**Background**

Installers of air conditioners and pumps need a switch on the outside wall beside the machine, so that whoever services it can cut the supply and lock it off. The product is a rainproof safety disconnect switch: two poles, 60 A, 240 V, without fuses, worked by an outside handle. A breaker upstream protects it.

**Goals**

- Switch motors up to 10 hp. Contact speed must not depend on the hand.
- At least 12 mm of open gap in each pole when OFF.
- If whatever speeds the contacts fails, the handle must still open them.
- Handle and cover each take a padlock with a 6 to 8 mm shackle. The handle must not lock in OFF while contacts are welded shut.
- At most 50 N at the handle; 70 N must do no harm if the contacts stick.
- The cover opens at least 90 degrees and stays up unaided. A 12 mm finger must not reach live terminals behind it.

**Constraints**

- 100,000 a year. Factory cost aim: 16 US dollars.
- The mounting field on equipment backboards is 250 mm high and 220 mm wide. With the cover shut, nothing, handle included, may reach more than 175 mm from the wall.
- At most 3 kg, to be held up with one hand.
- Outdoors in rain, enclosure type 3R. UL 98 spacings: 19 mm through air and 31.8 mm over surfaces between poles, 12.7 mm from live metal to the enclosure.
- Copper or aluminium wire, 14 to 2 AWG, with standard bending room: for 2 AWG, 89 mm between a terminal and the wall that it faces if the wire leaves through that wall, 63.5 mm if it leaves through another. Two earth wires.
- Metal conduit of 1/2, 3/4 and 1 inch from the sides and below, 1/2 and 3/4 inch from behind. On top, the trade's bolt-on hub: 60 mm opening, two M6 screws 86 mm apart.
- The maker builds electrical equipment, with moulding, machining, press, welding, finishing and assembly shops. Its suppliers cover castings, rubber, springs, extrusions, electronics, fasteners, plating and printed matter.

## Design

## What the hand, the arc and the weather ask

There are three load cases. In normal use, one hand moves the handle with at most 50 N. With welded contacts, someone pulls 70 N; at 87 mm from the shaft that is 6.1 Nm. In service, the cover is open, the supply is on and hands are near the terminals.

## Fitting two poles into 250 mm

| Question | Chosen | Alternative | Why it loses |
|---|---|---|---|
| Breaks per pole | Two: a blade turning about its middle | One, with a hinged blade | At the same 26 mm reach and 63 degree turn, one break opens 8.7 mm, not 12; its hinge must also carry 60 A |
| Handle | On the right side | On the cover | It would have to uncouple whenever the cover opens |
| Contact drive | Over-centre spring | Direct from the handle | The contacts would part at hand speed |
| Enclosure | Steel sheet | Moulded plastic | Metal conduits would need separate bonding |
| Rain | Overlaps and drains | Gasket | An extra piece that type 3R does not need |

The terminals span 82 mm from end to end. Room for 2 AWG from both end walls would add 2 × 89 mm, making 260 mm before any sheet or hub cap. The field is 250 mm, so there is a shortfall: 66 mm above the terminals and 72 mm below. The buyer must say whether 4 to 2 AWG may leave through sides and back only, or the box may grow 23 + 17 = 40 mm taller.

## Taking the speed away from the hand

The lever turns 68 degrees. Its shaft turns a drive arm, whose notch pushes a crank pin on a 25 mm radius. The pin compresses a coil spring up to dead centre, at 54 degrees; then the spring throws the pin on to 92 degrees.

The spring has 2 mm wire, 13 mm outside diameter and 11 active coils, so its rate is Gd⁴/8D³n = 11 N/mm. It presses with 90 N in OFF, 239 N at dead centre and 158 N in ON. At dead centre it is 32.5 mm long, against 26 mm solid.

Its greatest torque is about 177 N × 18 mm = 3.2 Nm, or 37 N at the grip. Friction brings that to about 40 N.

The rotor must wait while the spring charges. A second notch, in the drive ring, gives the pin 30 degrees of free travel, and a leaf spring holds the rotor meanwhile. At dead centre the blades are still more than 3 mm from the jaws.

On the way to OFF, the blades part 11 degrees after dead centre, where the spring gives 1.6 Nm. At a friction of 0.5, dry steel pivots would take about 1.1 Nm and dry pads as much again, so the contacts would part at hand speed. Bushes of PTFE-filled acetal therefore line the actuator plates, the guide's eye and the spring seat's two bearings. At a friction of 0.15 they take about 0.35 Nm without any grease. With dry pads that leaves only 0.15 Nm, which the rotor's bearings and the leaf spring may use up, so the pads are greased as well.

The drive arm's notch lets the pin run 24 degrees ahead of the lever. On the way to OFF the blades are then about 4.5 mm open, and from there the spring must carry lever and hand along: a hand that holds back can slow or stop them. On the way to ON the pin meets the lever when the blades are 15 degrees short of their seat, with the pads only on the lead-ins; there too a hand can hold them.

## When a contact welds or the spring breaks

The handle also drives the rotor positively. With a broken spring, 68 degrees of lever less 30 of free travel turn the blades 38 degrees, which parts them. The gap is then 5.4 mm short, and the last 25 degrees to OFF add 10.7 mm: the lever must turn 13 degrees further into OFF, and 3 more for the play at the shaft's square and the rotor's hexagon, for which the drive arm's notch has room. The guard's lower leg must make way, and its eye and the lock hole must move outwards, or the cover would block the shackle. Still to be worked out is what keeps the lever from hanging loose over those 16 degrees, where the pin no longer holds it.

With welded blades, the pin stalls 8 degrees on the ON side of dead centre. The lever is then 38 degrees short of OFF, its lock hole is nowhere near the guard's eye, and the spring returns it to ON. A 70 N pull puts 6.1 Nm on the shaft; the spring takes 1.2 Nm and the rotor's 14 mm hexagon 4.9 Nm.

## Contacts that keep their pressure

Each blade is 2 mm copper with an 8 mm neck: 16 mm², or 3.75 A/mm² at 60 A. Copper relaxes when warm, so stainless springs behind the 0.8 mm copper jaws supply most of the force. I estimate 11 to 14 N at each pad, still to be tested. The blades' edges are ground to 20 degree lead-ins, because our dies cannot coin them.

The lugs are tinned aluminium, which suits both wire metals and serves the cost aim better than copper blocks.

## Live terminals behind an open cover

The supply terminals stay live in OFF. One moulded arc cover therefore encloses the blades and hoods all four lugs. The wire ports below its edge are under 11 mm wide, and its key holes 8.8 mm. Barriers with an open lane between them lengthen the surface path between the poles.

## Rain, conduit and the cover

The hood's rear lip laps 15 mm down the back, and its front lip 5 mm over the cover. A 3 mm collar round the hub opening stops water creeping under the cap. Two 4 mm holes drain the box.

The cover hangs on two screws in slots. Raised and pushed back 7 mm, it lodges in notches in the side walls. A sprung hasp latches it and takes the padlock.

Each side has one nested knockout for all three conduit sizes. Our dies can only tilt its rings out, so each hangs on two opposite ties.

## Pieces and processes at 100,000 a year

The cost aim decides the shell: one 1.2 mm sheet for six of its pressings.

| Pieces | Material | Process and what it asks |
|---|---|---|
| Box, bottom wall, roof, cover | Galvanised DX51D, 1.2 mm | Progressive die, paint; bend radius of one thickness, corner reliefs |
| Two skirts | Same | Pressed apart, since we cannot fold a stepped skirt; laser-welded flush to the roof |
| Lever guard | DX51D, 2 mm | Progressive die, paint |
| Hub cap | DC01, 1.5 mm | Drawn; sloping wall, holes pierced afterwards |
| Lever, hasp, frame, drive ring | S355, 1.2 to 3 mm | Progressive die; holes clear of bends |
| Cheek, drive arm, actuator plates; spring guide | S355; DC01 | Compound die, zinc; flat pieces |
| Shaft, crank pin, spring seat, spacers, rivet | C10C | Cold-headed, zinc; limited upsets |
| Operating spring | Spring steel | Coiled |
| Base, arc cover, rotor halves | PBT-GF30 V0 | Injection-moulded; draft, even walls |
| Grip, bearing sleeve | PA6 | Injection-moulded |
| Pivot bushes, guide bush | PTFE-filled acetal | Injection-moulded; bores sized to close up when pressed in |
| Blades, jaws | Copper | Stamped, tinned |
| Jaw springs, delay spring | 301 stainless, 0.6 mm | Stamped; wide bend radii |
| Lugs, ground bar | 6061-T6 | Sawn from extruded bar, drilled, tapped, tinned |
| Labels | PET | Die-cut |

Screws, wave washers and E-clips are bought. The M8 binding screws have ball points that reach the floor of the lug's bore, and so clamp thin wire too.

## Order of assembly

1. Weld bottom wall, hasp, guard and hood to the box; paint.
2. Stack and grease the mechanism on the bench, pressing in its bushes; rivet its spacers.
3. Fit sleeve and lever, pass the shaft through, stake it, and screw down the frame.
4. Build terminals and rotor into the base; grease pads and blades; close the arc cover.
5. Slide the interior on to the shaft's tip; screw down interior and ground bar.
6. Hang the cover; fit cap and labels.

## Check against the brief

| Target | Verdict |
|---|---|
| 250 × 220 mm field | Met: 244.5 × 198.2 mm over cap, screw head and grip rivet |
| 175 mm from wall | Met: about 155 mm with the grip at its furthest |
| 3 kg | About 2.5 kg estimated, to be weighed; some 0.4 kg over my own aim of 2.13 kg |
| 12 mm gap | Met in normal use: 17.3 mm. Missed with a broken spring: about 6.6 mm before play |
| Handle opens contacts if the spring fails | Met by geometry: 38 degrees of blade travel, or 35 after play, against 19 to part them |
| No lock on welded contacts | Met by geometry, to be tested |
| 50 N effort | About 40 N greased; to be tested |
| 70 N on stuck contacts | To be tested, with the hexagon hot |
| Padlocks | Met: 9.5 and 10 mm holes for shackles up to 8 mm |
| Cover | Met: swings 114 degrees, and is propped at 90 |
| 12 mm finger | Met by size: openings to live parts are under 11 mm wide |
| Spacings | Air 21.4 mm, enclosure 14.3 mm: met. Surface about 32.9 mm: to be confirmed |
| Wire | 8.5 mm bores take 2 AWG, and the ground bar two earth wires. Bending room missed for 4 to 2 AWG from the end walls, hub included; 6 AWG copper, the usual 60 A size, fits |
| Conduit and hub | Met below, behind and on top. Not shown in the sides for 3/4 and 1 inch: the opened rings leave 27 and 33.9 mm clear for threads of 26.7 and 33.4 mm, and burrs at the broken ties may fill the difference. To be tried with fittings; if they bind, the crescents must grow |
| Contact speed | The blades part independently of the hand with greased pads; with dry ones at most 0.15 Nm is left: to be tested. Missed beyond about 4.5 mm of gap, where a hand that holds the lever back slows them, and over the last 15 degrees into ON |
| 10 hp, heating at 60 A, type 3R | To be tested |
| 16 dollars | Not costed, which is due before release; the shared sheet, aluminium lugs and lack of a gasket serve it |

Other points are still open. Should the pads run dry, the contacts may still start to part at hand speed. A lever released very near dead centre can stay there, since its own journals run in greased steel. Both need a test with dry pads and journals; should that fail, a stronger spring has only 10 N of hand effort to spare. Nothing stops the cover being opened in ON: an interlock with a tool release must, for a piece or two more. How the lever is to hold the cover has still to be worked out, and so has how the pin can finish its throw, to OFF and to ON, without the lever.

The model that follows lacks this interlock, a throw free of the lever in both directions, the lever's further turn into OFF and the guard and lock hole altered for it; all are due before its release, as is the buyer's answer on thick wire.

design.py (build123d, millimetres) builds the pieces and their assembly, and ends with product, the parts list, where each made piece names the folder of its shop programs. Its other words: bodies: what moves as one, the first standing still; joins: how the copies of a body hold; joints: a tree, each at 0 in the pose drawn; after: joints that move first; holds_by: the pair that keeps a setting, or hand, or load; stops: copies that meet at the end of a range; loops: pins that close a linkage; followers: pushed along until they touch; springs: their two ends; order: each copy with the way it comes from, and how far; show: about six seconds of the product at work; stands: false if it is held, hung or bolted down; mounted: what a wall, door or bench holds; pushed: stays until it is moved on; bends: pressed aside as the other moves; seat: steadied by a rider; limbs: a latch, tab or flap that bends as part of its piece; yearly: how many are made in a year; spec: the ratings, loads, sizes and flows of such a product; turn: leaves its place by turning. Part 1 of 2:

FILE: design.py
"""Rainproof safety switch: two poles, double break, 60 A, 240 V. It has no fuses: a breaker upstream protects it."""

from math import acos, atan2, cos, degrees, hypot, radians, sin, tan

from build123d import *


# Enclosure: x runs from the back to the cover, -y is the left side
T, BEND = 1.2, 1.2  # sheet, inside radius
HALF, DEPTH, BOX_Z, BOX_TOP = 87, 85, 4, 223.5
FOOT_D, FOOT_H = 19, 4.8  # the feet slope at 45 degrees
FEET, WALL_HOLE = [(0, 182), (-60, 30), (60, 30)], 7
KO_HALF, KO_3Q, KO_ONE, KO_PILOT = 22.2, 28.2, 34.9, 12.7  # NEMA knockouts for 1/2, 3/4 and 1 in conduit
KO_H, KO_AT, KO_3Q_X, KO_ONE_X, KO_OUTER, KO_HORN = 0.6, (22.5, 29.5), 3.5, 7.3, 36.6, 118  # the crescents open to 27 and 33.9 clear
# pilot, slug and crescents each hang on two opposite ties; a die here can only tilt them out from wide ties
PILOT_TIE, SLUG_TIE, INNER_TIE, OUTER_TIE, TIE_X, KO_TILT, SLIT = 1.4, 4, 4, 6.6, 10.2, 3, 0.04
BACK_KOS = [(-26, 40, KO_3Q), (26, 40, KO_HALF), (-77, 50, 6.4), (-77, 107, 6.4)]  # conduit enters below all live parts
LANCE_L, LANCE_W, LANCE_H, LANCE_AT = 12, 3.2, 1.2, (72, 17.6)
COLLAR_H, M5, M5_HOLE, M4, M4_HOLE, TAPPING, TAPPING_HOLE = 1.3, 5, 5.5, 4, 4.3, 3.5, 3.8  # tapped collars and screws
TRAY_LAP, TRAY_LIP, SILL_GAP = (52, 80), 9.3, 0.7  # bottom wall, whose lip stops the pressed hasp
TRAY_KOS = [(28, -60, KO_ONE), (57, -36, KO_HALF), (57, 36, KO_HALF), (28, 60, KO_3Q)]
DRAINS, DRAIN_D = [(68, -70), (68, 70)], 4
ROOF_Z, HOOD_FRONT, REAR_LIP_Z, FRONT_LIP_Z, SKIRT_Z = 226, 90, 208.5, 205, 167
STEP, RAMP, SHOULDER_R, DART_R, DART = 2.9, 5.4, 3.6, 4, 0.6
STEP_LINE = [(25, 206, 6), (45, 185, 10), (60, 181.5, 6), (64.5, 173, 6)]
HOOD_HALF = HALF + STEP + T
SEAM = HOOD_HALF - SHOULDER_R
PIVOT_X, PIVOT_Z, PIVOT_D, PIVOT_PILOT, BOSS_D, BOSS_TOP, BOSS_H = 79, 191.5, 4.8, 4.1, 17, 11, 1.5
HUB_X, HUB_D, HUB_H, HUB_SCREW_Y, HUB_SCREW = 39, 60, 3, 43, 6  # opening for a bolt-on hub
CAP_T, CAP_H, CAP_R, CAP_DRAFT, CAP_FLANGE, CAP_EAR, CAP_CROWN, CAP_ROOT = 1.5, 18.5, 35.3, 8, 39.3, 9, 9, 2.5
CAP_HOLE, DIMPLE_R, DIMPLE = HUB_SCREW + 0.6, 4, 0.3
COVER_X, COVER_HALF, FLANGE_X, COVER_TOP = 86.45, 88.7, 71.5, 210
SLOT_W, PROP, PROP_X, COVER_SWING = 5.2, 7, 52, 114  # the cover is propped open by its slots
HEM_HALF, HEM_L, HEM_R = 55, 5, 1  # propped, its hemmed top stays 9 clear of the largest line wire
HASP_W, HASP_Z, HASP_EYE_X, HASP_EYE = 18, 12.6, 97, 10
HASP_FOOT, HASP_ROOT, HASP_NECK, HASP_PRESS = 42, 22.5, 78, 2.6  # its tapered leaf gives to a thumb
BARB_L, BARB_W, BARB_RISE, BARB_AT = 4.4, 3, 38, (88.5, 5.3)  # it hooks 1.4, twice as much as the cover can lift
FILM, LABEL_X, WARNING, BARCODE = 0.15, 31, (37.5, 62, 135.3), (32.5, 43, 82.3)  # width, height, z

# Lever and guard
AXIS_X, AXIS_Z, THROW = 46, 118, 68
LEVER_T, LEVER_Y, LEVER_HALF, LEVER_HUB = 3, 92.8, 9.3, 13
LOCK_R, LOCK_A, LOCK_D = 61.5, -38, 9.5
GRIP_A, GRIP_AT, GRIP_T, GRIP_BACK, GRIP_TIP = 23, (63.2, -59.9), 10, -12, 16.2
GRIP_FLANK, EJECTORS = [(GRIP_BACK, 10.1), (4, 12.1), (15, 11)], [(-7, 0), (6, 6), (6, -6), (11, 0)]
JOGGLE, JOGGLE_A, JOGGLE_U, JOGGLE_R, TANG_HALF, TANG_END = 4.5, 40, -20, 2.4, 8, 12.5
RIVET_D, RIVET_HEAD, RIVET_HOLLOW, RIVET_GRIP = 3.2, 5.6, 2.2, 8.6
GUARD_T, GUARD_R, GUARD_X, GUARD_FOOT, EYE_R = 2, 1.6, (55, 69), 14, 8.5

# Over-centre mechanism, with all pivots greased
SWING, TURN, CRANK, SEAT_RISE, SEAT_A = 92, 63, 25, 78, 100  # the crank pin swings, the rotor turns
DEAD = 54  # from OFF; the lever runs on 14 degrees past dead centre, and the spring takes over within 2.5 of them
# Positive opening: without the spring, the lever turns the blades 38 degrees, twice as far as the pads reach.
# Welded blades stall the pin 8 degrees on the ON side of dead centre, so the lever springs back and takes no padlock.
ARM_PLAY, RING_PLAY = SWING - THROW, SWING - TURN
CRANK_A = SEAT_A - DEAD
SQUARE, SQUARE_R, SQUARE_PLAY, JOURNAL, STEM, GROOVE, CLIP_D, CLIP_T = 9, 1.5, 0.15, 14, 6, 5, 11, 0.7
PIN_D, PIN_COLLAR, COLLAR_L, PIN_HOLE, KNURL_D, PIN_PLAY = 6, 7.5, 3, 6.2, 6.3, 0.5
TAB_A, TAB_AT, TAB_W, TAB_L, TAB_R = 230, 20, 7, 6, 2.4
SLEEVE_D, SLEEVE_FLANGE, ARM_T, PLATE_T, FRAME_T, RUN = 18, 22, 3, 2.5, 2, 0.2
CHEEK_Y, CHEEK_GAP = 84, 14.8
FRAME_Y = CHEEK_Y - FRAME_T - CHEEK_GAP
ARM_Y = CHEEK_Y - FRAME_T - RUN
OUTER_Y = ARM_Y - ARM_T - RUN
GUIDE_Y = OUTER_Y - PLATE_T - COLLAR_L / 2
INNER_Y = GUIDE_Y - COLLAR_L / 2
CLIPS_Y = (INNER_Y - PLATE_T - RUN, FRAME_Y - FRAME_T - RUN)
RING_Y = CLIPS_Y[1] - CLIP_T - 0.3
ROTOR_END = FRAME_Y - FRAME_T - 0.3  # the hexagon runs on over the E-clip, so the drive ring stays on it even against the frame
GUIDE_W, GUIDE_SHOULDER, GUIDE_L, KEEPER_D, SEAT_AF, SEAT_BORE = 8, 14, 79, 2.5, 13, 8.7
BUSH, BUSH_PRESS = 0.9, 0.1  # wall and press fit of the bushes, which let the blades part at spring speed even if the pivots run dry, but not the pads
WIRE, COIL_D, COILS, FREE_L = 2, 13, 11, 54  # 90 N in OFF, 158 N in ON, 239 N at dead centre; about 40 N at the grip
FRAME_LOW, FRAME_HIGH, FRAME_FRONT, FRAME_SCREWS = -35, 84, [(24, -35), (28, 20), (24, 58), (-6, 84)], [(56, 93), (56, 190)]
SPACERS, SPACER_D, TENON_D, TENON_HEAD, TENON_HEAD_H = [(16, -27), (15, 52), (-32, 50)], 8, 5, 7, 1.2

# Interior: x across the poles, y up the poles from the rotor, z out from the back
WALL, DRAFT, POLE, BASE_HALF, BASE_END, DECK, WELL, WELL_END, RIB_H = 2.5, 1, 20, 33, 45, 22, 18, 25.5, 12
AXIS_H = AXIS_X - T
EARS, EAR_T = [(-43, -11, 180), (43, 18, 0), (0, -55, 270)], 4  # hole, and the way that the ear points
POST_X, POST_D, PILOT, PILOT_L = 39, 7.6, 3, 12
SHIELD_H, PORT_W, KEY_HOLE, KEY_HOLE_H = 29, 10.5, 8.8, 17  # a 12 mm finger passes neither a wire port nor a key hole
ROTOR_D, ROTOR_RIM, ROTOR_BORE, HEX_AF = 16.4, 20.4, 9.6, 14
TONGUE_Y, TONGUE, TONGUE_MELT = 6.2, 1, 0.2  # shear joint for the ultrasonic weld
BLADE_T, BLADE_W, BLADE_R, NECK_W, NECK_L = 2, 11, 26, 8, 14.5
LEAD_IN = 20  # a die here can't coin the blades' lead-ins, so they are ground
EDGE_Z = BLADE_T / 2 - (BLADE_W - NECK_W) / 2 * tan(radians(LEAD_IN))
JAW_T, JAW_R, JAW_HALF, JAW_ARM, JAW_KNEE, JAW_FROM, PINCH = 0.8, 1.6, 7.1, 10, 27.1, 29.5, 0.02
# A jaw and its spring are bent further than they sit on the blade, and are drawn as they sit even in OFF
JAW_FREE, BACKUP_FREE, KNEE_FREE = 0.5, 3.5, 7  # each greased pad presses with 11 to 14 N, all but 2 from the spring, and follows up 0.7
BACKUP_GAP = 0.8  # the spring's wall stands clear of the jaw's, so that only its tip presses; the jaw's wall is 0.6 clear of the lug
PAD_Y, PAD_D, PAD_H = 21.4, 3, 1.6  # the pads hold the arms' edges clear of an off-centre blade, and their slopes lead it in
BACKUP_T, BACKUP_R, BACKUP_W, BACKUP_KNEE = 0.6, 2.4, 8, 25.5
# 66 above the line lugs and 72 below the load lugs bend 6 AWG, the 60 A wire, from the end walls, and 2 AWG from the sides or back
LUG_W, LUG_H, LUG_L, LUG_Y, LUG_BORE, LUG_WIRE_Z, LUG_DEEP = 13, 28, 13, 34.5, 8.5, 14.5, 9.6
LUG_R, LUG_TAP, LUG_DRILL, M4_CORE, WASHER_T = 1.5, 7.2, 8.3, 3.3, 0.5
BINDING, BINDING_L = 8, 16  # its ball point reaches the floor of the bore, and so clamps 14 to 2 AWG
LEAF_T, LEAF_W, LEAF_Y, LEAF_TIP, LEAF_SET = 0.6, 8, -22, 8, 0.5  # the rotor's hexagon bends the flat delay spring by LEAF_SET
BAR_L, BAR_W, BAR_H, BAR_R, BAR_AT, BAR_FIX, BAR_WIRE, BAR_BORE, BAR_WIRE_Z = 46, 10, 15, 0.5, (58, 60), 17, 5.5, 5.5, 4.5

UP = (Align.CENTER, Align.CENTER, Align.MIN)
DOWN = (Align.CENTER, Align.CENTER, Align.MAX)
SIDES = (-1, 1)


def polar(r, angle):
    return r * cos(radians(angle)), r * sin(radians(angle))


def outline(*corners):
    """A face from its corners: (x, y) is sharp, (x, y, r) is rounded."""
    with BuildSketch() as face:
        with BuildLine():
            FilletPolyline([c[:2] for c in corners], radius=[c[2] if len(c) > 2 else 0 for c in corners], close=True)
        make_face()
    return face.sketch


def strip(points, t=T, r=BEND):
    """The section of a folded strip, from its middle line."""
    points = [Vector(p) for p in points]
    with BuildSketch() as section:
        with BuildLine():
            start = points[0]
            for a, b, c in zip(points, points[1:], points[2:]):
                into, out = (b - a).normalized(), (c - b).normalized()
                setback = (r + t / 2) * tan(radians(into.get_angle(out) / 2))
                Line(start, b - into * setback)
                start = TangentArc(b - into * setback, b + out * setback, tangent=into) @ 1
            Line(start, points[-1])
        trace(line_width=t)
    return section.sketch


def tapered(length, width, z0, z1, at=(0, 0), r=1, draft=DRAFT, blend=0):
    """A drafted block with round corners, at full size at z0; blend rounds its edges at z1."""
    with BuildPart() as block:
        with BuildSketch(Plane.XY.offset(z0)), Locations(at):
            RectangleRounded(length, width, r)
        extrude(amount=abs(z1 - z0), dir=(0, 0, 1 if z1 > z0 else -1), taper=draft)
        if blend:
            fillet(block.faces().sort_by(Axis.Z, reverse=z1 > z0)[0].edges(), blend)
    return block.part


def emboss(place, d, h, t=T):
    """A dimple with 45 degree walls; place lies on the face that it rises from."""
    with Locations(place):
        Cone(d / 2 + h, d / 2, h, align=UP)
    with Locations(place * Pos(0, 0, -t)):
        Cone(d / 2 + h, d / 2, h, align=UP, mode=Mode.SUBTRACT)


def knockout(place, d):
    with Locations(place):
        Cylinder(d / 2, KO_H, align=UP)
    with Locations(place * Pos(0, 0, -T)):
        Cylinder(d / 2, KO_H, align=UP, mode=Mode.SUBTRACT)


def collar(place, d, h):
    with Locations(place):
        Cylinder((d + T) / 2, h, align=UP)
        Cylinder(d / 2, 2 * (h + T), mode=Mode.SUBTRACT)


def on_back(y, z):
    return Plane((0, y, z), x_dir=(0, 1, 0), z_dir=(-1, 0, 0)).location


def on_side(side, x, z, half=HALF):
    return Plane((x, side * half, z), x_dir=(1, 0, 0), z_dir=(0, side, 0)).location


BASE_SCREWS = [(x, AXIS_Z + y) for x, y, way in EARS]
BAR_SCREWS = [(BAR_AT[0] + s * BAR_FIX, BAR_AT[1]) for s in SIDES]
BACK_SCREWS = BASE_SCREWS + FRAME_SCREWS + BAR_SCREWS


def segment(x, d, root, way):
    """What lies beyond a chord of the circle about (x, 0), and that chord."""
    with BuildSketch() as tab:
        with Locations((x, 0)):
            Circle(d / 2)
        split(bisect_by=Plane(polar(root, way), z_dir=polar(1, way)))
    return tab.face(), Axis(polar(root, way), polar(1, way - 90))


def horn(side, slit):
    """One end of the 1 in crescent, and its root beside the ties."""
    inner, outer = [Vector(TIE_X - tie / 2, side * ((d / 2) ** 2 - (TIE_X - tie / 2 - x) ** 2) ** 0.5)
                    for x, d, tie in ((KO_3Q_X, KO_3Q, INNER_TIE), (KO_ONE_X, KO_OUTER, OUTER_TIE))]
    root = Axis(inner, (outer - inner) * side)
    with BuildSketch() as tab:
        with Locations((slit, 0)):
            add(outline((KO_OUTER, 0), (KO_OUTER, side * KO_OUTER), polar(KO_OUTER, side * KO_HORN), (0, 0)))
        with Locations((KO_ONE_X, 0)):
            Circle(KO_OUTER / 2 - slit, mode=Mode.INTERSECT)
        with Locations((KO_3Q_X, 0)):
            Circle(KO_3Q / 2 + slit, mode=Mode.SUBTRACT)
        split(bisect_by=Plane(inner, z_dir=root.direction.rotate(Axis.Z, 90)))
    return tab.face(), root


def knockout_tabs(slit=0):
    """What is sheared from tie to tie: each outline, the line that it bends on, and its tilt. The slug is tied left and right,
    the crescents top and bottom. Pilot and 3/4 in crescent are tilted against the ring round them, and so stay level."""
    return [*[(*segment(0, KO_HALF - 2 * slit, SLUG_TIE / 2, 90 * s), KO_TILT) for s in SIDES],
            *[(*segment(0, KO_PILOT - 2 * slit, PILOT_TIE / 2, 90 * s), -KO_TILT) for s in SIDES],
            (*segment(KO_ONE_X, KO_OUTER - 2 * slit, TIE_X + OUTER_TIE / 2, 0), KO_TILT),
            (*segment(KO_3Q_X, KO_3Q - 2 * slit, TIE_X + INNER_TIE / 2, 0), -KO_TILT),
            *[(*horn(s, slit), KO_TILT) for s in SIDES]]


def box_shell():
    mid, notch = HALF - T / 2, PIVOT_Z + COVER_X - PIVOT_X
    with BuildPart() as box:
        with BuildSketch(Plane.XY.offset(BOX_Z)):
            add(strip([(DEPTH, -mid), (T / 2, -mid), (T / 2, mid), (DEPTH, mid)]))
        extrude(amount=BOX_TOP - BOX_Z)
        with BuildSketch(Plane.XZ):  # room for the cover's top, and the notch that props it
            add(outline((DEPTH + 1, PIVOT_Z - 5), (PROP_X + 6, PIVOT_Z - 5, 2), (PROP_X + 6, notch - 2, 1),
                        (PROP_X, notch - 2, 1), (PROP_X, notch + 0.4, 1), (PROP_X + 7.5, notch + 0.4, 2),
                        (PROP_X + 14, COVER_TOP + 2, 5), (PROP_X + 14, ROOF_Z), (DEPTH + 1, ROOF_Z)))
        extrude(amount=HALF, both=True, mode=Mode.SUBTRACT)
        for y, z in FEET:
            emboss(on_back(y, z), FOOT_D, FOOT_H)
        with Locations([on_back(y, z) for y, z in FEET]):
            Cylinder(WALL_HOLE / 2, 3 * FOOT_H, mode=Mode.SUBTRACT)
        for y, z in BACK_SCREWS:
            collar(on_back(y, z), M5, COLLAR_H)
        for y, z, d in BACK_KOS:
            knockout(on_back(y, z), d)
        with Locations(on_side(1, AXIS_X, AXIS_Z)):
            Cylinder(SLEEVE_D / 2 + RUN, 3 * T, mode=Mode.SUBTRACT)
        for side in SIDES:  # lanced tab, which the bottom wall stops against
            with Locations(on_side(side, *LANCE_AT)):
                Box(LANCE_L, LANCE_W, T, align=DOWN, mode=Mode.SUBTRACT)
            with BuildSketch(Plane.XY.offset(LANCE_AT[1])), Locations((LANCE_AT[0], side * mid)):
                end, sunk = LANCE_L / 2, -side * LANCE_H
                add(strip([(-end - 1, 0), (-end, 0), (LANCE_H - end, sunk), (end - 0.5, sunk)], r=0.2))
            extrude(amount=LANCE_W / 2, both=True)
    return box.part


def make_box():
    with BuildPart() as rings:
        with Locations((KO_ONE_X, 0)):
            patch = Cylinder(KO_OUTER / 2 + T, T, align=UP)
        for (room, *_), (face, root, tilt) in zip(knockout_tabs(), knockout_tabs(SLIT)):
            extrude(room, amount=2 * T, both=True, mode=Mode.SUBTRACT)
            add(Solid.extrude(face, (0, 0, T)).rotate(root, max(tilt, 0)))
    with BuildPart() as box:
        add(box_shell())
        for place in [on_side(s, *KO_AT, HALF - T) for s in SIDES]:
            add(place * patch, mode=Mode.SUBTRACT)
            add(place * rings.part)
    return box.part


def make_bottom():
    floor, top, half = BOX_Z + T / 2, LANCE_AT[1] - LANCE_W / 2, HALF - T
    edge = half - T - BEND
    with BuildPart() as bottom:
        with BuildSketch(Plane.XZ):
            add(strip([(1.5 * T, top), (1.5 * T, floor), (DEPTH - T, floor), (DEPTH - T, TRAY_LIP)]))
        extrude(amount=edge, both=True)
        with BuildSketch(Plane.YZ.offset(TRAY_LAP[0])):
            add(strip([(T / 2 - half, top), (T / 2 - half, floor), (half - T / 2, floor), (half - T / 2, top)]))
        extrude(amount=TRAY_LAP[1] - TRAY_LAP[0])
        with BuildSketch(Plane.XY.offset(BOX_Z)):
            with Locations((TRAY_LAP[0] / 2 + T, 0)):
                RectangleRounded(TRAY_LAP[0] - 6 * T, 2 * (half - RUN), 1)
        extrude(amount=T)
        for x, y, d in TRAY_KOS:
            knockout(Pos(x, y, BOX_Z + T), d)
        with Locations([(x, y, BOX_Z) for x, y in DRAINS]):
            Cylinder(DRAIN_D / 2, T, align=UP, mode=Mode.SUBTRACT)
    return bottom.part


def make_roof():  # no die here folds a stepped skirt or darts a lip: the skirts are pressed apart and laser-welded flush
    mid, front = ROOF_Z - T / 2, HOOD_FRONT - T / 2
    with BuildPart() as roof:
        with BuildSketch(Plane.XZ):
            add(strip([(-T / 2, REAR_LIP_Z), (-T / 2, mid), (front, mid), (front, FRONT_LIP_Z)]))
        extrude(amount=HOOD_HALF, both=True)
        with Locations([(HOOD_FRONT / 2, s * (SEAM + SHOULDER_R), ROOF_Z) for s in SIDES]):
            Box(2 * HOOD_FRONT, 2 * SHOULDER_R, T + BEND, align=DOWN, mode=Mode.SUBTRACT)
        collar(Pos(HUB_X, 0, ROOF_Z), HUB_D, HUB_H)
        for side in SIDES:
            collar(Pos(HUB_X, side * HUB_SCREW_Y, ROOF_Z - T) * Rot(180, 0, 0), HUB_SCREW, COLLAR_H)
    return roof.part

def skirt_form(inset):
    """All that lies behind the left skirt's outer face (inset 0) or its inner face (inset T)."""
    face, low = Plane.XZ.offset(HOOD_HALF - inset), SKIRT_Z - 15
    with BuildPart() as form:
        with BuildSketch(face), Locations((HOOD_FRONT / 2, ROOF_Z - inset)):
            Rectangle(HOOD_FRONT + 10, ROOF_Z - inset - SKIRT_Z + 5, align=(Align.CENTER, Align.MAX))
        extrude(amount=-15)
        fillet(form.edges().filter_by(Axis.X).group_by(Axis.Z)[-1].sort_by(Axis.Y)[0], SHOULDER_R - inset)
        with BuildSketch(face):
            add(outline((-15, low, 6), (STEP_LINE[-1][0], low, 6), *STEP_LINE[::-1], (-15, STEP_LINE[0][1], 6)))
            offset(amount=RAMP / 2)
        extrude(amount=-STEP, taper=degrees(atan2(RAMP, STEP)), mode=Mode.SUBTRACT)
        with Locations(on_side(-1, PIVOT_X, PIVOT_Z, HOOD_HALF - inset)):
            Cone(BOSS_D / 2, BOSS_TOP / 2, BOSS_H, align=UP)
        levels = [inset - HOOD_HALF + dy for dy in (-BOSS_H, 0, STEP)]
        creases = [e for f in form.faces().filter_by(Plane.XZ) for e in f.edges()
                   if min(abs(f.center().Y - y) for y in levels) < 0.01
                   and -4.9 < e.center().X < HOOD_FRONT and SKIRT_Z - 4.9 < e.center().Z < REAR_LIP_Z + 2]
        fillet(creases, 3)
        with Locations(Pos(HOOD_FRONT / 2, -SEAM, ROOF_Z - SHOULDER_R) * Rot(-45, 0, 0)), Locations((0, DART - DART_R - SHOULDER_R)):
            Cylinder(DART_R + inset, 4 * SHOULDER_R, mode=Mode.SUBTRACT)  # stiffening dart
    return form.part


def make_left_skirt():
    front = HOOD_FRONT - T - RUN
    with BuildPart() as skirt:
        with BuildSketch(Plane.XZ.offset(HALF)):
            add(outline((RUN, SKIRT_Z, T / 2), (front, SKIRT_Z, T / 2), (front, ROOF_Z), (RUN, ROOF_Z)))
        extrude(amount=10)
        with Locations((0, 0, ROOF_Z)):  # the shoulder ends at the seam
            Box(2 * HOOD_FRONT, 2 * SEAM, SHOULDER_R, align=DOWN, mode=Mode.SUBTRACT)
        add(skirt_form(0), mode=Mode.INTERSECT)
        add(skirt_form(T), mode=Mode.SUBTRACT)
        with Locations(on_side(-1, PIVOT_X, PIVOT_Z)):
            Cylinder(PIVOT_PILOT / 2, 10, align=UP, mode=Mode.SUBTRACT)
    return skirt.part


def make_right_skirt():
    return mirror(make_left_skirt(), Plane.XZ)


def cap_form(inset):
    """All that lies under the cap's outer face (inset 0) or its inner face (inset CAP_T)."""
    flange, top, rim = CAP_T - inset, CAP_H - inset, HUB_SCREW_Y + 2 * CAP_EAR
    foot = CAP_R - inset / cos(radians(CAP_DRAFT)) + inset * tan(radians(CAP_DRAFT))
    crown = foot - (top - flange) * tan(radians(CAP_DRAFT))
    with BuildPart() as form:
        with BuildSketch(Plane.XZ):
            add(outline((0, -10), (rim, -10), (rim, flange), (foot, flange, CAP_ROOT + inset), (crown, top, CAP_CROWN - inset), (0, top)))
        revolve(axis=Axis.Z)
        with Locations((0, 0, CAP_H + DIMPLE_R - DIMPLE)):
            Sphere(DIMPLE_R + inset, mode=Mode.SUBTRACT)
    return form.part

def eared(r, ear_r, ear_at):
    """A disc with an ear along x, joined by their common tangents."""
    angle = degrees(acos((r - ear_r) / ear_at))
    (x, y), (u, v) = polar(r, angle), polar(ear_r, angle)
    with BuildSketch() as plate:
        Circle(r)
        with Locations((ear_at, 0)):
            Circle(ear_r)
        Polygon((x, -y), (ear_at + u, -v), (ear_at + u, v), (x, y), align=None)
    return plate.sketch


def make_cap():
    with BuildPart() as cap:
        with BuildSketch():
            for side in SIDES:
                add(eared(CAP_FLANGE, CAP_EAR, HUB_SCREW_Y), rotation=90 * side)
            with Locations([(0, s * HUB_SCREW_Y) for s in SIDES]):
                Circle(CAP_HOLE / 2, mode=Mode.SUBTRACT)
        extrude(amount=CAP_H)
        add(cap_form(0), mode=Mode.INTERSECT)
        add(cap_form(CAP_T), mode=Mode.SUBTRACT)
    return cap.part


def make_cover():
    face, mid, panel, sill = COVER_X - T / 2, COVER_HALF - T / 2, COVER_HALF - T - BEND, BOX_Z - SILL_GAP - T / 2
    with BuildPart() as cover:
        with BuildSketch():
            add(strip([(FLANGE_X, -mid), (face, -mid), (face, mid), (FLANGE_X, mid)]))
        extrude(amount=COVER_TOP)
        with Locations((COVER_X, 0, 0)):
            Box(3 * T, 2 * panel, sill + 2 * T + BEND / 2, align=UP, mode=Mode.SUBTRACT)
        with BuildSketch(Plane.XZ):  # bottom flange
            add(strip([(FLANGE_X + 2, sill), (face, sill), (face, sill + 3 * T)]))
        extrude(amount=panel - 1.5, both=True)
        with Locations((COVER_X, 0, COVER_TOP)):
            Box(3 * T, 2 * (HEM_HALF + 1.5 * T), HEM_R + 1.5 * T, align=DOWN, mode=Mode.SUBTRACT)
        with BuildSketch(Plane.XZ), Locations((COVER_X - T - HEM_R, COVER_TOP - T - HEM_R)):  # hem
            Circle(HEM_R + T)
            Rectangle(2 * (HEM_R + T), HEM_L, align=(Align.CENTER, Align.MAX))
            SlotCenterPoint((0, -HEM_L), (0, 0), 2 * HEM_R, mode=Mode.SUBTRACT)
        extrude(amount=HEM_HALF, both=True)
        with BuildSketch(Plane.XZ):  # tapered flange tops and pivot slots
            add(outline((FLANGE_X, PIVOT_Z + 8), (PIVOT_X + 3, COVER_TOP), (FLANGE_X, COVER_TOP)))
            with Locations((PIVOT_X, PIVOT_Z - PROP / 2 - (SLOT_W - PIVOT_D) / 2)):
                SlotCenterToCenter(PROP, SLOT_W, rotation=90)
        extrude(amount=COVER_HALF, both=True, mode=Mode.SUBTRACT)
        with BuildSketch(Plane.YZ.offset(COVER_X)), Locations((0, HASP_Z + T / 2 + RUN)):
            RectangleRounded(HASP_W + 2, 7, 0.8, align=(Align.CENTER, Align.MAX))
        extrude(amount=-T, mode=Mode.SUBTRACT)
    return cover.part


def make_hasp():
    floor, heel = BOX_Z + 1.5 * T, 4
    with BuildPart() as hasp:
        with BuildSketch(Plane.XZ):  # the springy leg inside the box
            add(strip([(heel, floor), (HASP_ROOT - HASP_Z + floor, floor), (HASP_ROOT, HASP_Z), (HASP_EYE_X + HASP_W, HASP_Z)]))
        extrude(amount=HASP_FOOT / 2, both=True)
        with BuildSketch():
            edge = [(0, HASP_FOOT / 2), (HASP_ROOT + 2, HASP_FOOT / 2), (HASP_NECK, HASP_W / 2)]
            add(outline(*[(x, -y) for x, y in edge], *edge[::-1]))
            SlotCenterPoint((0, 0), (HASP_EYE_X, 0), HASP_W)
            with Locations((HASP_EYE_X, 0)):
                Circle(HASP_EYE / 2, mode=Mode.SUBTRACT)
        extrude(amount=2 * HASP_Z, mode=Mode.INTERSECT)
        with Locations((*BARB_AT, HASP_Z)):
            Box(BARB_L, BARB_W, T, mode=Mode.SUBTRACT)
        with BuildSketch(Plane.XZ.offset(-BARB_AT[1])), Locations((BARB_AT[0] + BARB_L / 2, HASP_Z)):
            add(strip([(1, 0), (0, 0), polar(BARB_L, 180 - BARB_RISE)], r=0.2))
        extrude(amount=BARB_W / 2, both=True)
    return hasp.part


def label(size, r):
    with BuildPart() as film:
        with BuildSketch():
            RectangleRounded(*size[:2], r)
        extrude(amount=FILM)
    return film.part


def make_warning_label():
    return label(WARNING, 2)


def make_barcode_label():
    return label(BARCODE, 3)


def make_lever():
    """x runs along the grip, the origin is on the shaft, and z points into the box."""
    arm, (u, v) = LOCK_A - GRIP_A, GRIP_AT
    top, bottom, slope = v + TANG_HALF, v - TANG_HALF - 1.2, tan(radians(arm))
    wide, knee = LEVER_HALF / sin(radians(-arm)), u + JOGGLE_U
    with BuildPart() as lever:
        with BuildSketch(Plane.XZ):
            add(strip([(-LEVER_HUB, LEVER_T / 2), (knee, LEVER_T / 2), (knee + JOGGLE / tan(radians(JOGGLE_A)), LEVER_T / 2 - JOGGLE),
                       (u + TANG_END, LEVER_T / 2 - JOGGLE)], LEVER_T, JOGGLE_R))
        extrude(amount=2 * LOCK_R, both=True)
        with BuildSketch(Plane.XY.offset(-JOGGLE)):
            Circle(LEVER_HUB)
            add(outline(polar(LEVER_HALF, arm - 90), (bottom / slope - wide, bottom, 21), (u + GRIP_BACK - 1, bottom, 1.5),
                        (u + GRIP_BACK, v - TANG_HALF), (u + TANG_END, v - TANG_HALF, 2), (u + TANG_END, top, 2), (u - 5, top, 2),
                        (u - 9, top - 4, 1.5), (u + GRIP_BACK - 1, top - 4, 1.5), (u + GRIP_BACK - 1, top, 1),
                        (top / slope + wide, top, 7), polar(LEVER_HALF, arm + 90)))
            RectangleRounded(SQUARE + SQUARE_PLAY, SQUARE + SQUARE_PLAY, SQUARE_R, rotation=-GRIP_A, mode=Mode.SUBTRACT)
            with Locations(polar(LOCK_R, arm)):
                Circle(LOCK_D / 2, mode=Mode.SUBTRACT)
            with Locations(GRIP_AT):
                Circle(RIVET_D / 2 + 0.1, mode=Mode.SUBTRACT)
        extrude(amount=LEVER_T + JOGGLE, mode=Mode.INTERSECT)
    return lever.part


def grip_slot():
    """The room for the lever's tang."""
    with BuildPart() as slot:
        with BuildSketch(Plane.YZ.offset(GRIP_BACK)):
            Rectangle(2 * TANG_HALF + 0.6, LEVER_T + 0.55)
        extrude(amount=TANG_END + 0.5 - GRIP_BACK, taper=0.5)
    return slot.part


def make_grip():
    with BuildPart() as grip:
        with BuildSketch() as plan:
            with BuildLine():
                low = ThreePointArc(*[(x, -y) for x, y in GRIP_FLANK])
                tip = ThreePointArc(low @ 1, (GRIP_TIP, 0), GRIP_FLANK[-1])
                high = ThreePointArc(tip @ 1, *GRIP_FLANK[1::-1])
                Line(high @ 1, low @ 0)
            make_face()
            fillet(plan.vertices().group_by(Axis.X)[-1], 3.5)
            fillet(plan.vertices().group_by(Axis.X)[0], 1.5)
        extrude(amount=GRIP_T / 2, taper=2)
        fillet(grip.faces().sort_by(Axis.Z)[-1].edges(), 1)
        mirror(about=Plane.XY)
        Cylinder(RIVET_HEAD / 2 + RUN, GRIP_T, mode=Mode.SUBTRACT)
        Cylinder(RIVET_HEAD / 2 + RUN, RIVET_GRIP)
        Cylinder(RIVET_D / 2 + 0.1, GRIP_T, mode=Mode.SUBTRACT)
        add(grip_slot(), mode=Mode.SUBTRACT)
        with Locations([(x, y, GRIP_T / 2) for x, y in EJECTORS]):
            Cylinder(2, 0.2, align=DOWN, mode=Mode.SUBTRACT)
    return grip.part


def rivet(*end):
    """A semi-tubular rivet; end is the section of its hollow end, from outside to inside."""
    r, head = RIVET_D / 2, RIVET_HEAD / 2
    with BuildPart() as body:
        with BuildSketch(Plane.XZ):
            add(outline((0, -1.2), (head, -1.2, 1), (head, 0), (r, 0), *end, (RIVET_HOLLOW / 2, RIVET_GRIP - 0.8), (0, RIVET_GRIP - 1.3)))
        revolve(axis=Axis.Z)
    return body.part


def make_grip_rivet():
    head, roll = RIVET_HEAD / 2, RIVET_GRIP + 0.7
    return rivet((RIVET_D / 2, RIVET_GRIP), (head, RIVET_GRIP, 0.2), (head, roll, 0.45), (RIVET_HOLLOW / 2, roll, 0.6))


def guard_leg(angle, side):
    """The height at which the lever's edge meets the guard's front edge."""
    return AXIS_Z + (GUARD_X[1] - AXIS_X) * tan(radians(angle)) + side * LEVER_HALF / cos(radians(angle))


def make_guard():  # its legs stop the lever, and its eye takes the padlock in OFF
    low, high = guard_leg(LOCK_A, -1) - GUARD_T / 2, guard_leg(LOCK_A + THROW, 1) + GUARD_T / 2
    foot, bridge = HALF + GUARD_T / 2, LEVER_Y + GUARD_R + GUARD_T / 2
    with BuildPart() as guard:
        with BuildSketch(Plane.YZ.offset(GUARD_X[0])):
            add(strip([(foot, low - GUARD_FOOT), (foot, low), (bridge, low), (bridge, high), (foot, high), (foot, high + GUARD_FOOT)], GUARD_T, GUARD_R))
        extrude(amount=GUARD_X[1] - GUARD_X[0])
        with BuildSketch(Plane.XZ.offset(-bridge)):
            with Locations(Pos(AXIS_X, AXIS_Z) * Rot(0, 0, LOCK_A)):
                add(outline((LOCK_R - 40, 3 - EYE_R), (LOCK_R, -EYE_R), (LOCK_R, EYE_R), (LOCK_R - 40, EYE_R)))
                with Locations((LOCK_R, 0)):
                    Circle(EYE_R)
                    Circle(LOCK_D / 2, mode=Mode.SUBTRACT)
        extrude(amount=GUARD_T / 2, both=True)
    return guard.part


SHAFT_ARM, SHAFT_L = LEVER_Y - ARM_Y, LEVER_Y - RING_Y + 4  # its tip is the rotor's pilot
SHAFT_HEAD, SHAFT_HEAD_H, GROOVE_W, POINT = 12, 1.6, CLIP_T + 0.05, 0.6
GROOVES = [LEVER_Y - y for y in CLIPS_Y]


def shaft_blank(proud):
    """Squares for the lever and the drive arm, with the journal between them; the outer one stands proud of the lever."""
    with BuildPart() as shaft:
        with BuildSketch(Plane.XY.offset(-proud)):
            RectangleRounded(SQUARE, SQUARE, SQUARE_R)
        extrude(amount=proud + SHAFT_ARM + ARM_T)
        Cylinder(STEM / 2, SHAFT_L, align=UP)
        chamfer(shaft.edges().sort_by(Axis.Z)[-1], POINT)
        with Locations((0, 0, LEVER_T)):
            Cylinder(JOURNAL / 2, SHAFT_ARM - LEVER_T, align=UP)
        with Locations([(0, 0, z) for z in GROOVES]):  # for DIN 6799 clips
            Cylinder(STEM / 2, GROOVE_W, align=UP, mode=Mode.SUBTRACT)
            Cylinder(GROOVE / 2, GROOVE_W, align=UP)
    return shaft.part


def make_shaft():  # staked over the lever
    with BuildPart() as shaft:
        Cylinder(SHAFT_HEAD / 2, SHAFT_HEAD_H, align=DOWN)
        fillet(shaft.edges().sort_by(Axis.Z)[0], SHAFT_HEAD_H / 2)
        add(shaft_blank(0))
    return shaft.part


def make_sleeve():
    flange, length = LEVER_Y - LEVER_T - HALF - 0.1, LEVER_Y - LEVER_T - CHEEK_Y - 0.4
    with BuildPart() as sleeve:
        Cylinder(SLEEVE_FLANGE / 2, flange, align=UP)
        Cylinder(SLEEVE_D / 2, length, align=UP)
        Cone(JOURNAL / 2 + RUN, JOURNAL / 2 + RUN - 0.06, length, align=UP, mode=Mode.SUBTRACT)
    return sleeve.part


def notched(hub_r, play, clear):
    """A hub with a sector whose notch gives the crank pin its free play."""
    rim, flank = CRANK + PIN_D / 2, PIN_D / 2 + clear
    with BuildSketch() as plate:
        Circle(rim)
        add(outline((0, 0), polar(2 * rim, CRANK_A - 28), polar(2 * rim, CRANK_A + play / 2), polar(2 * rim, CRANK_A + play + 28)), mode=Mode.INTERSECT)
        Circle(hub_r)
        with PolarLocations(CRANK + 4, 2, CRANK_A, 2 * play):
            RectangleRounded(PIN_D + 10, 2 * flank, 1.5, mode=Mode.SUBTRACT)
        add(outline(polar(CRANK - 4, CRANK_A), polar(2 * rim, CRANK_A), polar(2 * rim, CRANK_A + play), polar(CRANK - 4, CRANK_A + play)), mode=Mode.SUBTRACT)
    return plate.sketch


def make_drive_arm():
    with BuildPart() as arm:
        with BuildSketch():
            add(notched(12, ARM_PLAY, 0.02))
            RectangleRounded(SQUARE + SQUARE_PLAY, SQUARE + SQUARE_PLAY, SQUARE_R, mode=Mode.SUBTRACT)
        extrude(amount=ARM_T)
    return arm.part


def make_drive_ring():
    with BuildPart() as ring:
        with BuildSketch():
            add(notched(13, RING_PLAY, 0.3))
            RegularPolygon(HEX_AF / 2 + 0.1, 6, major_radius=False, rotation=90 - TURN, mode=Mode.SUBTRACT)
        extrude(amount=ARM_T)
        with BuildSketch(Plane.XZ.rotated((0, 0, TAB_A))):  # the tab runs in the frame, and stops the rotor in ON and in OFF
            add(strip([(TAB_AT / 2, ARM_T / 2), (TAB_AT, ARM_T / 2), (TAB_AT, -TAB_L)], ARM_T, TAB_R))
        extrude(amount=TAB_W / 2, both=True)
    return ring.part


def make_actuator():
    with BuildPart() as plate:
        with BuildSketch():
            add(eared(9, 7, CRANK))
            Circle((STEM + RUN) / 2 + BUSH, mode=Mode.SUBTRACT)
            with Locations((CRANK, 0)):
                Circle(PIN_HOLE / 2, mode=Mode.SUBTRACT)
        extrude(amount=PLATE_T)
    return plate.part


def bush(pin, length):
    """A dry-running bush: its bore is drawn as it sits when pressed in, its outside as moulded."""
    with BuildPart() as ring:
        Cylinder((pin + RUN + BUSH_PRESS) / 2 + BUSH, length, align=UP)
        chamfer(ring.edges().filter_by(GeomType.CIRCLE), 0.3)
        Cylinder((pin + RUN) / 2, length, align=UP, mode=Mode.SUBTRACT)
    return ring.part


def make_pivot_bush():  # for the actuator plates and the spring seat
    return bush(STEM, FRAME_T)


def make_guide_bush():
    return bush(PIN_COLLAR, PLATE_T)


PIN_OUT, PIN_IN, PIN_CHAMFER = CHEEK_Y + RUN - GUIDE_Y, GUIDE_Y - RING_Y + ARM_T, 0.4


def make_crank_pin():  # knurled where the actuator plates sit
    with BuildPart() as pin:
        Cylinder(PIN_D / 2, PIN_IN, align=UP)
        Cylinder(PIN_D / 2, PIN_OUT, align=DOWN)
        chamfer(pin.edges().filter_by(GeomType.CIRCLE), PIN_CHAMFER)
        Cylinder(KNURL_D / 2, COLLAR_L + 2 * PLATE_T)
        Cylinder(PIN_COLLAR / 2, COLLAR_L)
    return pin.part


PIN_X, PIN_Z = polar(CRANK, CRANK_A)
SEAT_X, SEAT_Z = polar(SEAT_RISE, SEAT_A)
GUIDE_A, REACH = degrees(atan2(SEAT_Z - PIN_Z, SEAT_X - PIN_X)), hypot(SEAT_X - PIN_X, SEAT_Z - PIN_Z)
FITTED_L = REACH - GUIDE_SHOULDER - SEAT_AF / 2
SEAT_L, SEAT_STEM = CHEEK_GAP - 2 * RUN, FRAME_T + 1


def make_guide():
    eye, tail = PIN_COLLAR / 2 + 4, GUIDE_W / 2
    with BuildPart() as guide:
        with BuildSketch():
            add(outline((-eye, -eye, eye - 0.5), (GUIDE_SHOULDER, -eye, 1.5), (GUIDE_SHOULDER, -tail), (GUIDE_L, -tail, 2),
                        (GUIDE_L, tail, 2), (GUIDE_SHOULDER, tail), (GUIDE_SHOULDER, eye, 1.5), (-eye, eye, eye - 0.5)))
            Circle((PIN_COLLAR + RUN) / 2 + BUSH, mode=Mode.SUBTRACT)
            with Locations((REACH + (SEAT_AF + KEEPER_D) / 2, 0)):  # a wire in this hole holds spring and seat until the frame is riveted
                Circle(KEEPER_D / 2, mode=Mode.SUBTRACT)
        extrude(amount=PLATE_T / 2, both=True)
    return guide.part


def make_spring():
    with BuildPart() as spring:
        Cylinder(COIL_D / 2, FITTED_L, align=UP)
        Cylinder(COIL_D / 2 - WIRE, FITTED_L, align=UP, mode=Mode.SUBTRACT)
    return spring.part


def make_seat():  # it rocks in the frame and the cheek
    with BuildPart() as seat:
        Cylinder(STEM / 2, SEAT_L + 2 * SEAT_STEM)
        chamfer(seat.edges().filter_by(GeomType.CIRCLE), POINT)
        with BuildSketch():
            RectangleRounded(SEAT_AF, SEAT_AF, SQUARE_R)
        extrude(amount=SEAT_L / 2, both=True)
        Cylinder(SEAT_BORE / 2, SEAT_AF, rotation=(0, 90, 0), mode=Mode.SUBTRACT)
    return seat.part


def spacer_blank(proud):
    with BuildPart() as spacer:
        Cylinder(SPACER_D / 2, CHEEK_GAP)
        Cylinder(TENON_D / 2, CHEEK_GAP + 2 * (FRAME_T + proud))
    return spacer.part


def make_spacer():  # riveted over at both ends
    with BuildPart() as spacer:
        with Locations((0, 0, CHEEK_GAP / 2 + FRAME_T)):
            Cylinder(TENON_HEAD / 2, TENON_HEAD_H, align=UP)
        fillet(spacer.edges().sort_by(Axis.Z)[-1], TENON_HEAD_H / 2)
        mirror(about=Plane.XY)
        add(spacer_blank(0))
    return spacer.part


def side_plate(rear, bearing):
    """The outline of frame and cheek about the shaft, with the holes that they share."""
    short = degrees(PIN_PLAY / CRANK)  # the slot is wider than the crank pin, but stops it without play
    with BuildSketch() as plate:
        add(outline((rear, FRAME_LOW, 2), *[(x, z, 8) for x, z in FRAME_FRONT], (rear, FRAME_HIGH, 2)))
        SlotArc(Edge.make_circle(CRANK, start_angle=CRANK_A + short, end_angle=CRANK_A + SWING - short), PIN_D + 2 * PIN_PLAY, mode=Mode.SUBTRACT)
        Circle((bearing + RUN) / 2, mode=Mode.SUBTRACT)
        with Locations((SEAT_X, SEAT_Z)):
            Circle((STEM + RUN) / 2 + BUSH, mode=Mode.SUBTRACT)
        with Locations(SPACERS):
            Circle((TENON_D + 0.1) / 2, mode=Mode.SUBTRACT)
    return plate.sketch


def make_cheek():
    with BuildPart() as cheek:
        with BuildSketch():
            add(side_plate(6 - AXIS_X, JOURNAL))
        extrude(amount=FRAME_T)
    return cheek.part


def tab_slot():
    """A curved slot whose ends lie flat to the drive ring's tab."""
    with BuildSketch() as slot:
        Circle(TAB_AT + 3.5)
        Circle(TAB_AT - 4, mode=Mode.SUBTRACT)
        with Locations(polar(-(TAB_W / 2 + RUN) / sin(radians(TURN / 2)), TAB_A + TURN / 2)):
            add(outline((0, 0), polar(3 * TAB_AT, TAB_A), polar(3 * TAB_AT, TAB_A + TURN)), mode=Mode.INTERSECT)
        fillet(slot.vertices(), 1)
    return slot.sketch


def make_frame():
    mid, foot = FRAME_Y - FRAME_T / 2, T + FRAME_T / 2
    with BuildPart() as frame:
        with BuildSketch(Plane.XZ.offset(-FRAME_Y)), Locations((AXIS_X, AXIS_Z)):
            add(side_plate(6 - AXIS_X, STEM))
            add(tab_slot(), mode=Mode.SUBTRACT)
        extrude(amount=FRAME_T)
        with BuildSketch(Plane.XY.offset(AXIS_Z + FRAME_LOW)):
            add(strip([(foot, FRAME_SCREWS[0][0] - 6), (foot, mid), (9, mid)], FRAME_T, FRAME_T))
        extrude(amount=FRAME_HIGH - FRAME_LOW)
        with Locations([on_back(y, z) for y, z in FRAME_SCREWS]):
            Cylinder(M5_HOLE / 2, T + FRAME_T, align=DOWN, mode=Mode.SUBTRACT)
    return frame.part

SLOPE = tan(radians(DRAFT))
TOP_HALF, TOP_END = BASE_HALF - AXIS_H * SLOPE, BASE_END - AXIS_H * SLOPE
POCKET_PLAY = 0.15 + (AXIS_H - DECK) * SLOPE  # round a terminal, at the top of the base
LANE, POCKET_L = 2 * (JAW_HALF + JAW_T + BACKUP_GAP + BACKUP_T + POCKET_PLAY), LUG_L + 2 * POCKET_PLAY
AIR_LANE = 2 * (POLE - WALL) - LANE  # open at both ends, so that the poles are 31.8 or more apart over the surface (UL 98, to 250 V)
LANES = [(-POLE, LANE), (0, AIR_LANE), (POLE, LANE)]  # the poles, and the air between their barriers
LUG_Z = DECK + BACKUP_T + JAW_T
LUG_TOP = LUG_Z + LUG_H - AXIS_H
LEAF_Z = AXIS_H - HEX_AF / 2 / cos(radians(30)) * cos(radians(TURN % 60 - 30)) + LEAF_SET - LEAF_T
SHIELD_SCREWS = [(s * POST_X, end * LUG_Y) for end in SIDES for s in SIDES]
POSTS = [(x, y, AXIS_H) for x, y in SHIELD_SCREWS] + [(POST_X, LEAF_Y, LEAF_Z)]
JAWS = [Rot(0, 0, turn) * Pos(s * POLE, 0, DECK + BACKUP_T) for turn in (0, 180) for s in SIDES]
TERMINALS = [(s * POLE, end * LUG_Y) for end in SIDES for s in SIDES]


def base_hollows():
    """What is cored out from the back of the base."""
    wide, end = 2 * (BASE_HALF - WALL - 0.3), BASE_END - WALL - WELL_END - WALL
    with BuildPart() as hollows:
        add(tapered(wide, 2 * WELL_END, 0, WELL - WALL, r=2, blend=1))
        for side in SIDES:
            add(tapered(wide, end, 0, DECK - WALL, (0, side * (BASE_END - WALL - end / 2)), r=2, blend=1))
        for x, y, top in POSTS:
            with Locations((x, y)):
                Cone(2.3, 1.8, top - PILOT_L, align=UP)
    return hollows.part

def make_base():
    port, sill = PORT_W / 2, LUG_Z + LUG_WIRE_Z - PORT_W / 2
    with BuildPart() as base:
        add(tapered(2 * BASE_HALF, 2 * BASE_END, 0, AXIS_H, r=3))
        for x, y, way in EARS:
            add(Pos(x, y) * Rot(0, 0, way) * tapered(20, 12, 0, EAR_T, (-4, 0), r=2))
        for x, y, top in POSTS:
            add(tapered(8, 2.8, 0, top - 1, (x - 4 * x / abs(x), y), r=0.8, draft=0.6))
            with Locations((x, y)):
                Cone(POST_D / 2 + top * SLOPE, POST_D / 2, top, align=UP)
            with Locations((x, y, top)):
                Cone(PILOT / 2 - 0.12, PILOT / 2, PILOT_L, align=DOWN, mode=Mode.SUBTRACT)
        for x, wide in LANES:  # each terminal sits in a pocket, whose walls take the torque of its binding screw
            add(tapered(wide, 2 * LUG_Y, AXIS_H, DECK + RIB_H, (x, 0)), mode=Mode.SUBTRACT)
            add(tapered(wide, 2 * WELL_END, AXIS_H, WELL, (x, 0), r=2, blend=1), mode=Mode.SUBTRACT)
            for end in SIDES:
                add(tapered(wide, POCKET_L, AXIS_H, DECK, (x, end * LUG_Y), r=0.8), mode=Mode.SUBTRACT)
        add(tapered(AIR_LANE, 2 * (BASE_END + WALL), AXIS_H, DECK + RIB_H), mode=Mode.SUBTRACT)
        with BuildSketch(Plane.XZ.offset(LUG_Y), Plane.XZ.offset(-BASE_END)), Locations([(s * POLE, 0) for s in SIDES]):  # wire ports
            add(outline((-port, sill, port - RUN), (port, sill, port - RUN), (port + RUN, AXIS_H), (-port - RUN, AXIS_H)))
        extrude(amount=BASE_END - LUG_Y, mode=Mode.SUBTRACT)
        add(base_hollows(), mode=Mode.SUBTRACT)
        with Locations((0, 0, AXIS_H)):
            Cylinder(ROTOR_D / 2 + RUN, 2 * BASE_HALF, rotation=(0, 90, 0), mode=Mode.SUBTRACT)
        with Locations([(x, y, DECK) for x, y in TERMINALS]):
            Cylinder(4.8, WALL, align=DOWN, mode=Mode.SUBTRACT)
        with Locations([ear[:2] for ear in EARS]):
            Cylinder(M5_HOLE / 2, EAR_T, align=UP, mode=Mode.SUBTRACT)
    return base.part


def shield_pockets():
    """An arc chamber in each lane, and a low hood at each end that holds the lug down."""
    with BuildPart() as pockets:
        for side in SIDES:
            add(tapered(LANE, 2 * LUG_Y + POCKET_L, 0, LUG_TOP + 0.05, (side * POLE, 0), r=0.8))
        add(tapered(AIR_LANE, 2 * (BASE_END + WALL), 0, LUG_TOP + 0.05, draft=3))
        for x, wide in LANES:
            add(tapered(wide, 2 * (BLADE_R + 1), 0, SHIELD_H - WALL, (x, 0), r=2, blend=1))
    return pockets.part


def make_arc_cover():  # it also shields the four terminals from fingers
    with BuildPart() as shield:
        add(tapered(2 * TOP_HALF, 2 * (BLADE_R + 1 + WALL), 0, SHIELD_H, r=3.5, blend=2))
        add(tapered(2 * TOP_HALF, 2 * TOP_END, 0, LUG_TOP + WALL, r=2.2))
        for x, y in SHIELD_SCREWS:
            add(tapered(14, 10, 0, WALL, (x - 2 * x / abs(x), y), r=2))
        with Locations(TERMINALS):
            Cone(KEY_HOLE / 2 + WALL, KEY_HOLE / 2 + WALL - KEY_HOLE_H * SLOPE, KEY_HOLE_H, align=UP)
            Cone(KEY_HOLE / 2 - KEY_HOLE_H * SLOPE, KEY_HOLE / 2, KEY_HOLE_H, align=UP, mode=Mode.SUBTRACT)
        add(shield_pockets(), mode=Mode.SUBTRACT)
        Cylinder(ROTOR_D / 2 + RUN, 2 * BASE_HALF, rotation=(0, 90, 0), mode=Mode.SUBTRACT)
        with Locations(SHIELD_SCREWS):
            Cylinder(TAPPING_HOLE / 2, WALL, align=UP, mode=Mode.SUBTRACT)
        with BuildSketch(Plane.XY.offset(SHIELD_H)):  # windows that show the blades' tips in OFF
            with Locations([(s * POLE, polar(BLADE_R, TURN)[0]) for s in SIDES]):
                SlotOverall(14, 4, rotation=90)
        extrude(amount=-WALL, mode=Mode.SUBTRACT)
    return shield.part


NECK_WALL = BLADE_T / 2 + WALL
ROTOR_BAYS = [(WALL - BASE_HALF, -POLE - NECK_WALL), (NECK_WALL - POLE, POLE - NECK_WALL), (POLE + NECK_WALL, RING_Y - 2 * WALL)]


def rotor_hollows():
    """Pockets, the weld's grooves, slots for the blades' necks, and room for the shaft's tip and its E-clip, all open to the joint face."""
    r, clip = ROTOR_BORE / 2, CLIP_D / 2 + 2 * RUN
    with BuildPart() as hollows:
        with BuildSketch():
            for x0, x1 in ROTOR_BAYS:
                add(outline((x0, 0), (x1, 0), (x1 - 0.15, r), (x0 + 0.15, r)))
            with Locations((RING_Y, 0)):
                Rectangle(5 * WALL, STEM / 2 + RUN, align=(Align.CENTER, Align.MIN))
            add(outline((RING_Y - 0.15, 0), (ROTOR_END + 1, 0), (ROTOR_END + 0.5, clip), (RING_Y, clip)))
        revolve(axis=Axis.X, revolution_arc=180)
        for side in SIDES:
            add(tapered(BLADE_T + 0.3, 2 * ROTOR_D, 0, NECK_W / 2 + 0.1, (side * POLE, 0), r=0.5))
        for x0, x1 in ROTOR_BAYS:
            with Locations(((x0 + x1) / 2, -TONGUE_Y)):
                Box(x1 - x0, TONGUE, TONGUE + RUN, align=UP)
    return hollows.part


def make_rotor_half():
    r, rim, inside, ring, lean = ROTOR_D / 2, ROTOR_RIM / 2, POLE + LANE / 2 - 2 * RUN, RING_Y - ARM_T - RUN, 0.15
    with BuildPart() as half:
        with BuildSketch():
            add(outline((-BASE_HALF - lean, 0), (BASE_HALF + lean, 0), (BASE_HALF, r), (-BASE_HALF, r)))
            for x in (-inside, inside - WALL, ring - WALL):  # collars locate the rotor and the drive ring
                add(outline((x - lean, 0), (x + WALL + lean, 0), (x + WALL, rim), (x, rim)))
        revolve(axis=Axis.X, revolution_arc=180)
        with BuildSketch(Plane.YZ):
            RegularPolygon(HEX_AF / 2, 6, major_radius=False)
            split(bisect_by=Plane.XZ, keep=Keep.BOTTOM)
        extrude(amount=ROTOR_END)
        draft(half.faces().sort_by(Axis.X)[-1], Plane.XY, DRAFT)
        add(rotor_hollows(), mode=Mode.SUBTRACT)
        for x0, x1 in ROTOR_BAYS:
            with Locations(((x0 + x1) / 2, TONGUE_Y)):
                Box(x1 - x0 - RUN, TONGUE + TONGUE_MELT, TONGUE, align=DOWN)
    return half.part


def blade_blank():
    with BuildPart() as blank:
        with BuildSketch() as plan:
            Circle(BLADE_R)
            Rectangle(3 * BLADE_R, BLADE_W, mode=Mode.INTERSECT)
            fillet(plan.vertices().filter_by(lambda v: abs(v.Y) > 1), 1.2)
            with Locations([(0, s * NECK_W) for s in SIDES]):
                RectangleRounded(NECK_L, NECK_W, 0.2, mode=Mode.SUBTRACT)
        extrude(amount=BLADE_T / 2, both=True)
    return blank.part


def make_blade():
    face = [(-BLADE_W / 2, EDGE_Z), (-NECK_W / 2, BLADE_T / 2), (NECK_W / 2, BLADE_T / 2), (BLADE_W / 2, EDGE_Z)]
    with BuildPart() as blade:
        add(blade_blank())
        with BuildSketch(Plane.YZ):  # lead-ins on both faces
            add(outline(*[(y, -z) for y, z in face], *face[::-1]))
        extrude(amount=2 * BLADE_R, both=True, mode=Mode.INTERSECT)
    return blade.part


ARM_X = BLADE_T / 2 - PINCH + PAD_H  # the inner face of a jaw's arm
PAD_Z = AXIS_H - DECK - BACKUP_T
JAW_END = LUG_Y + LUG_L / 2


def on_pad(side):
    return Plane((side * ARM_X, PAD_Y, PAD_Z), z_dir=(-side, 0, 0)).location
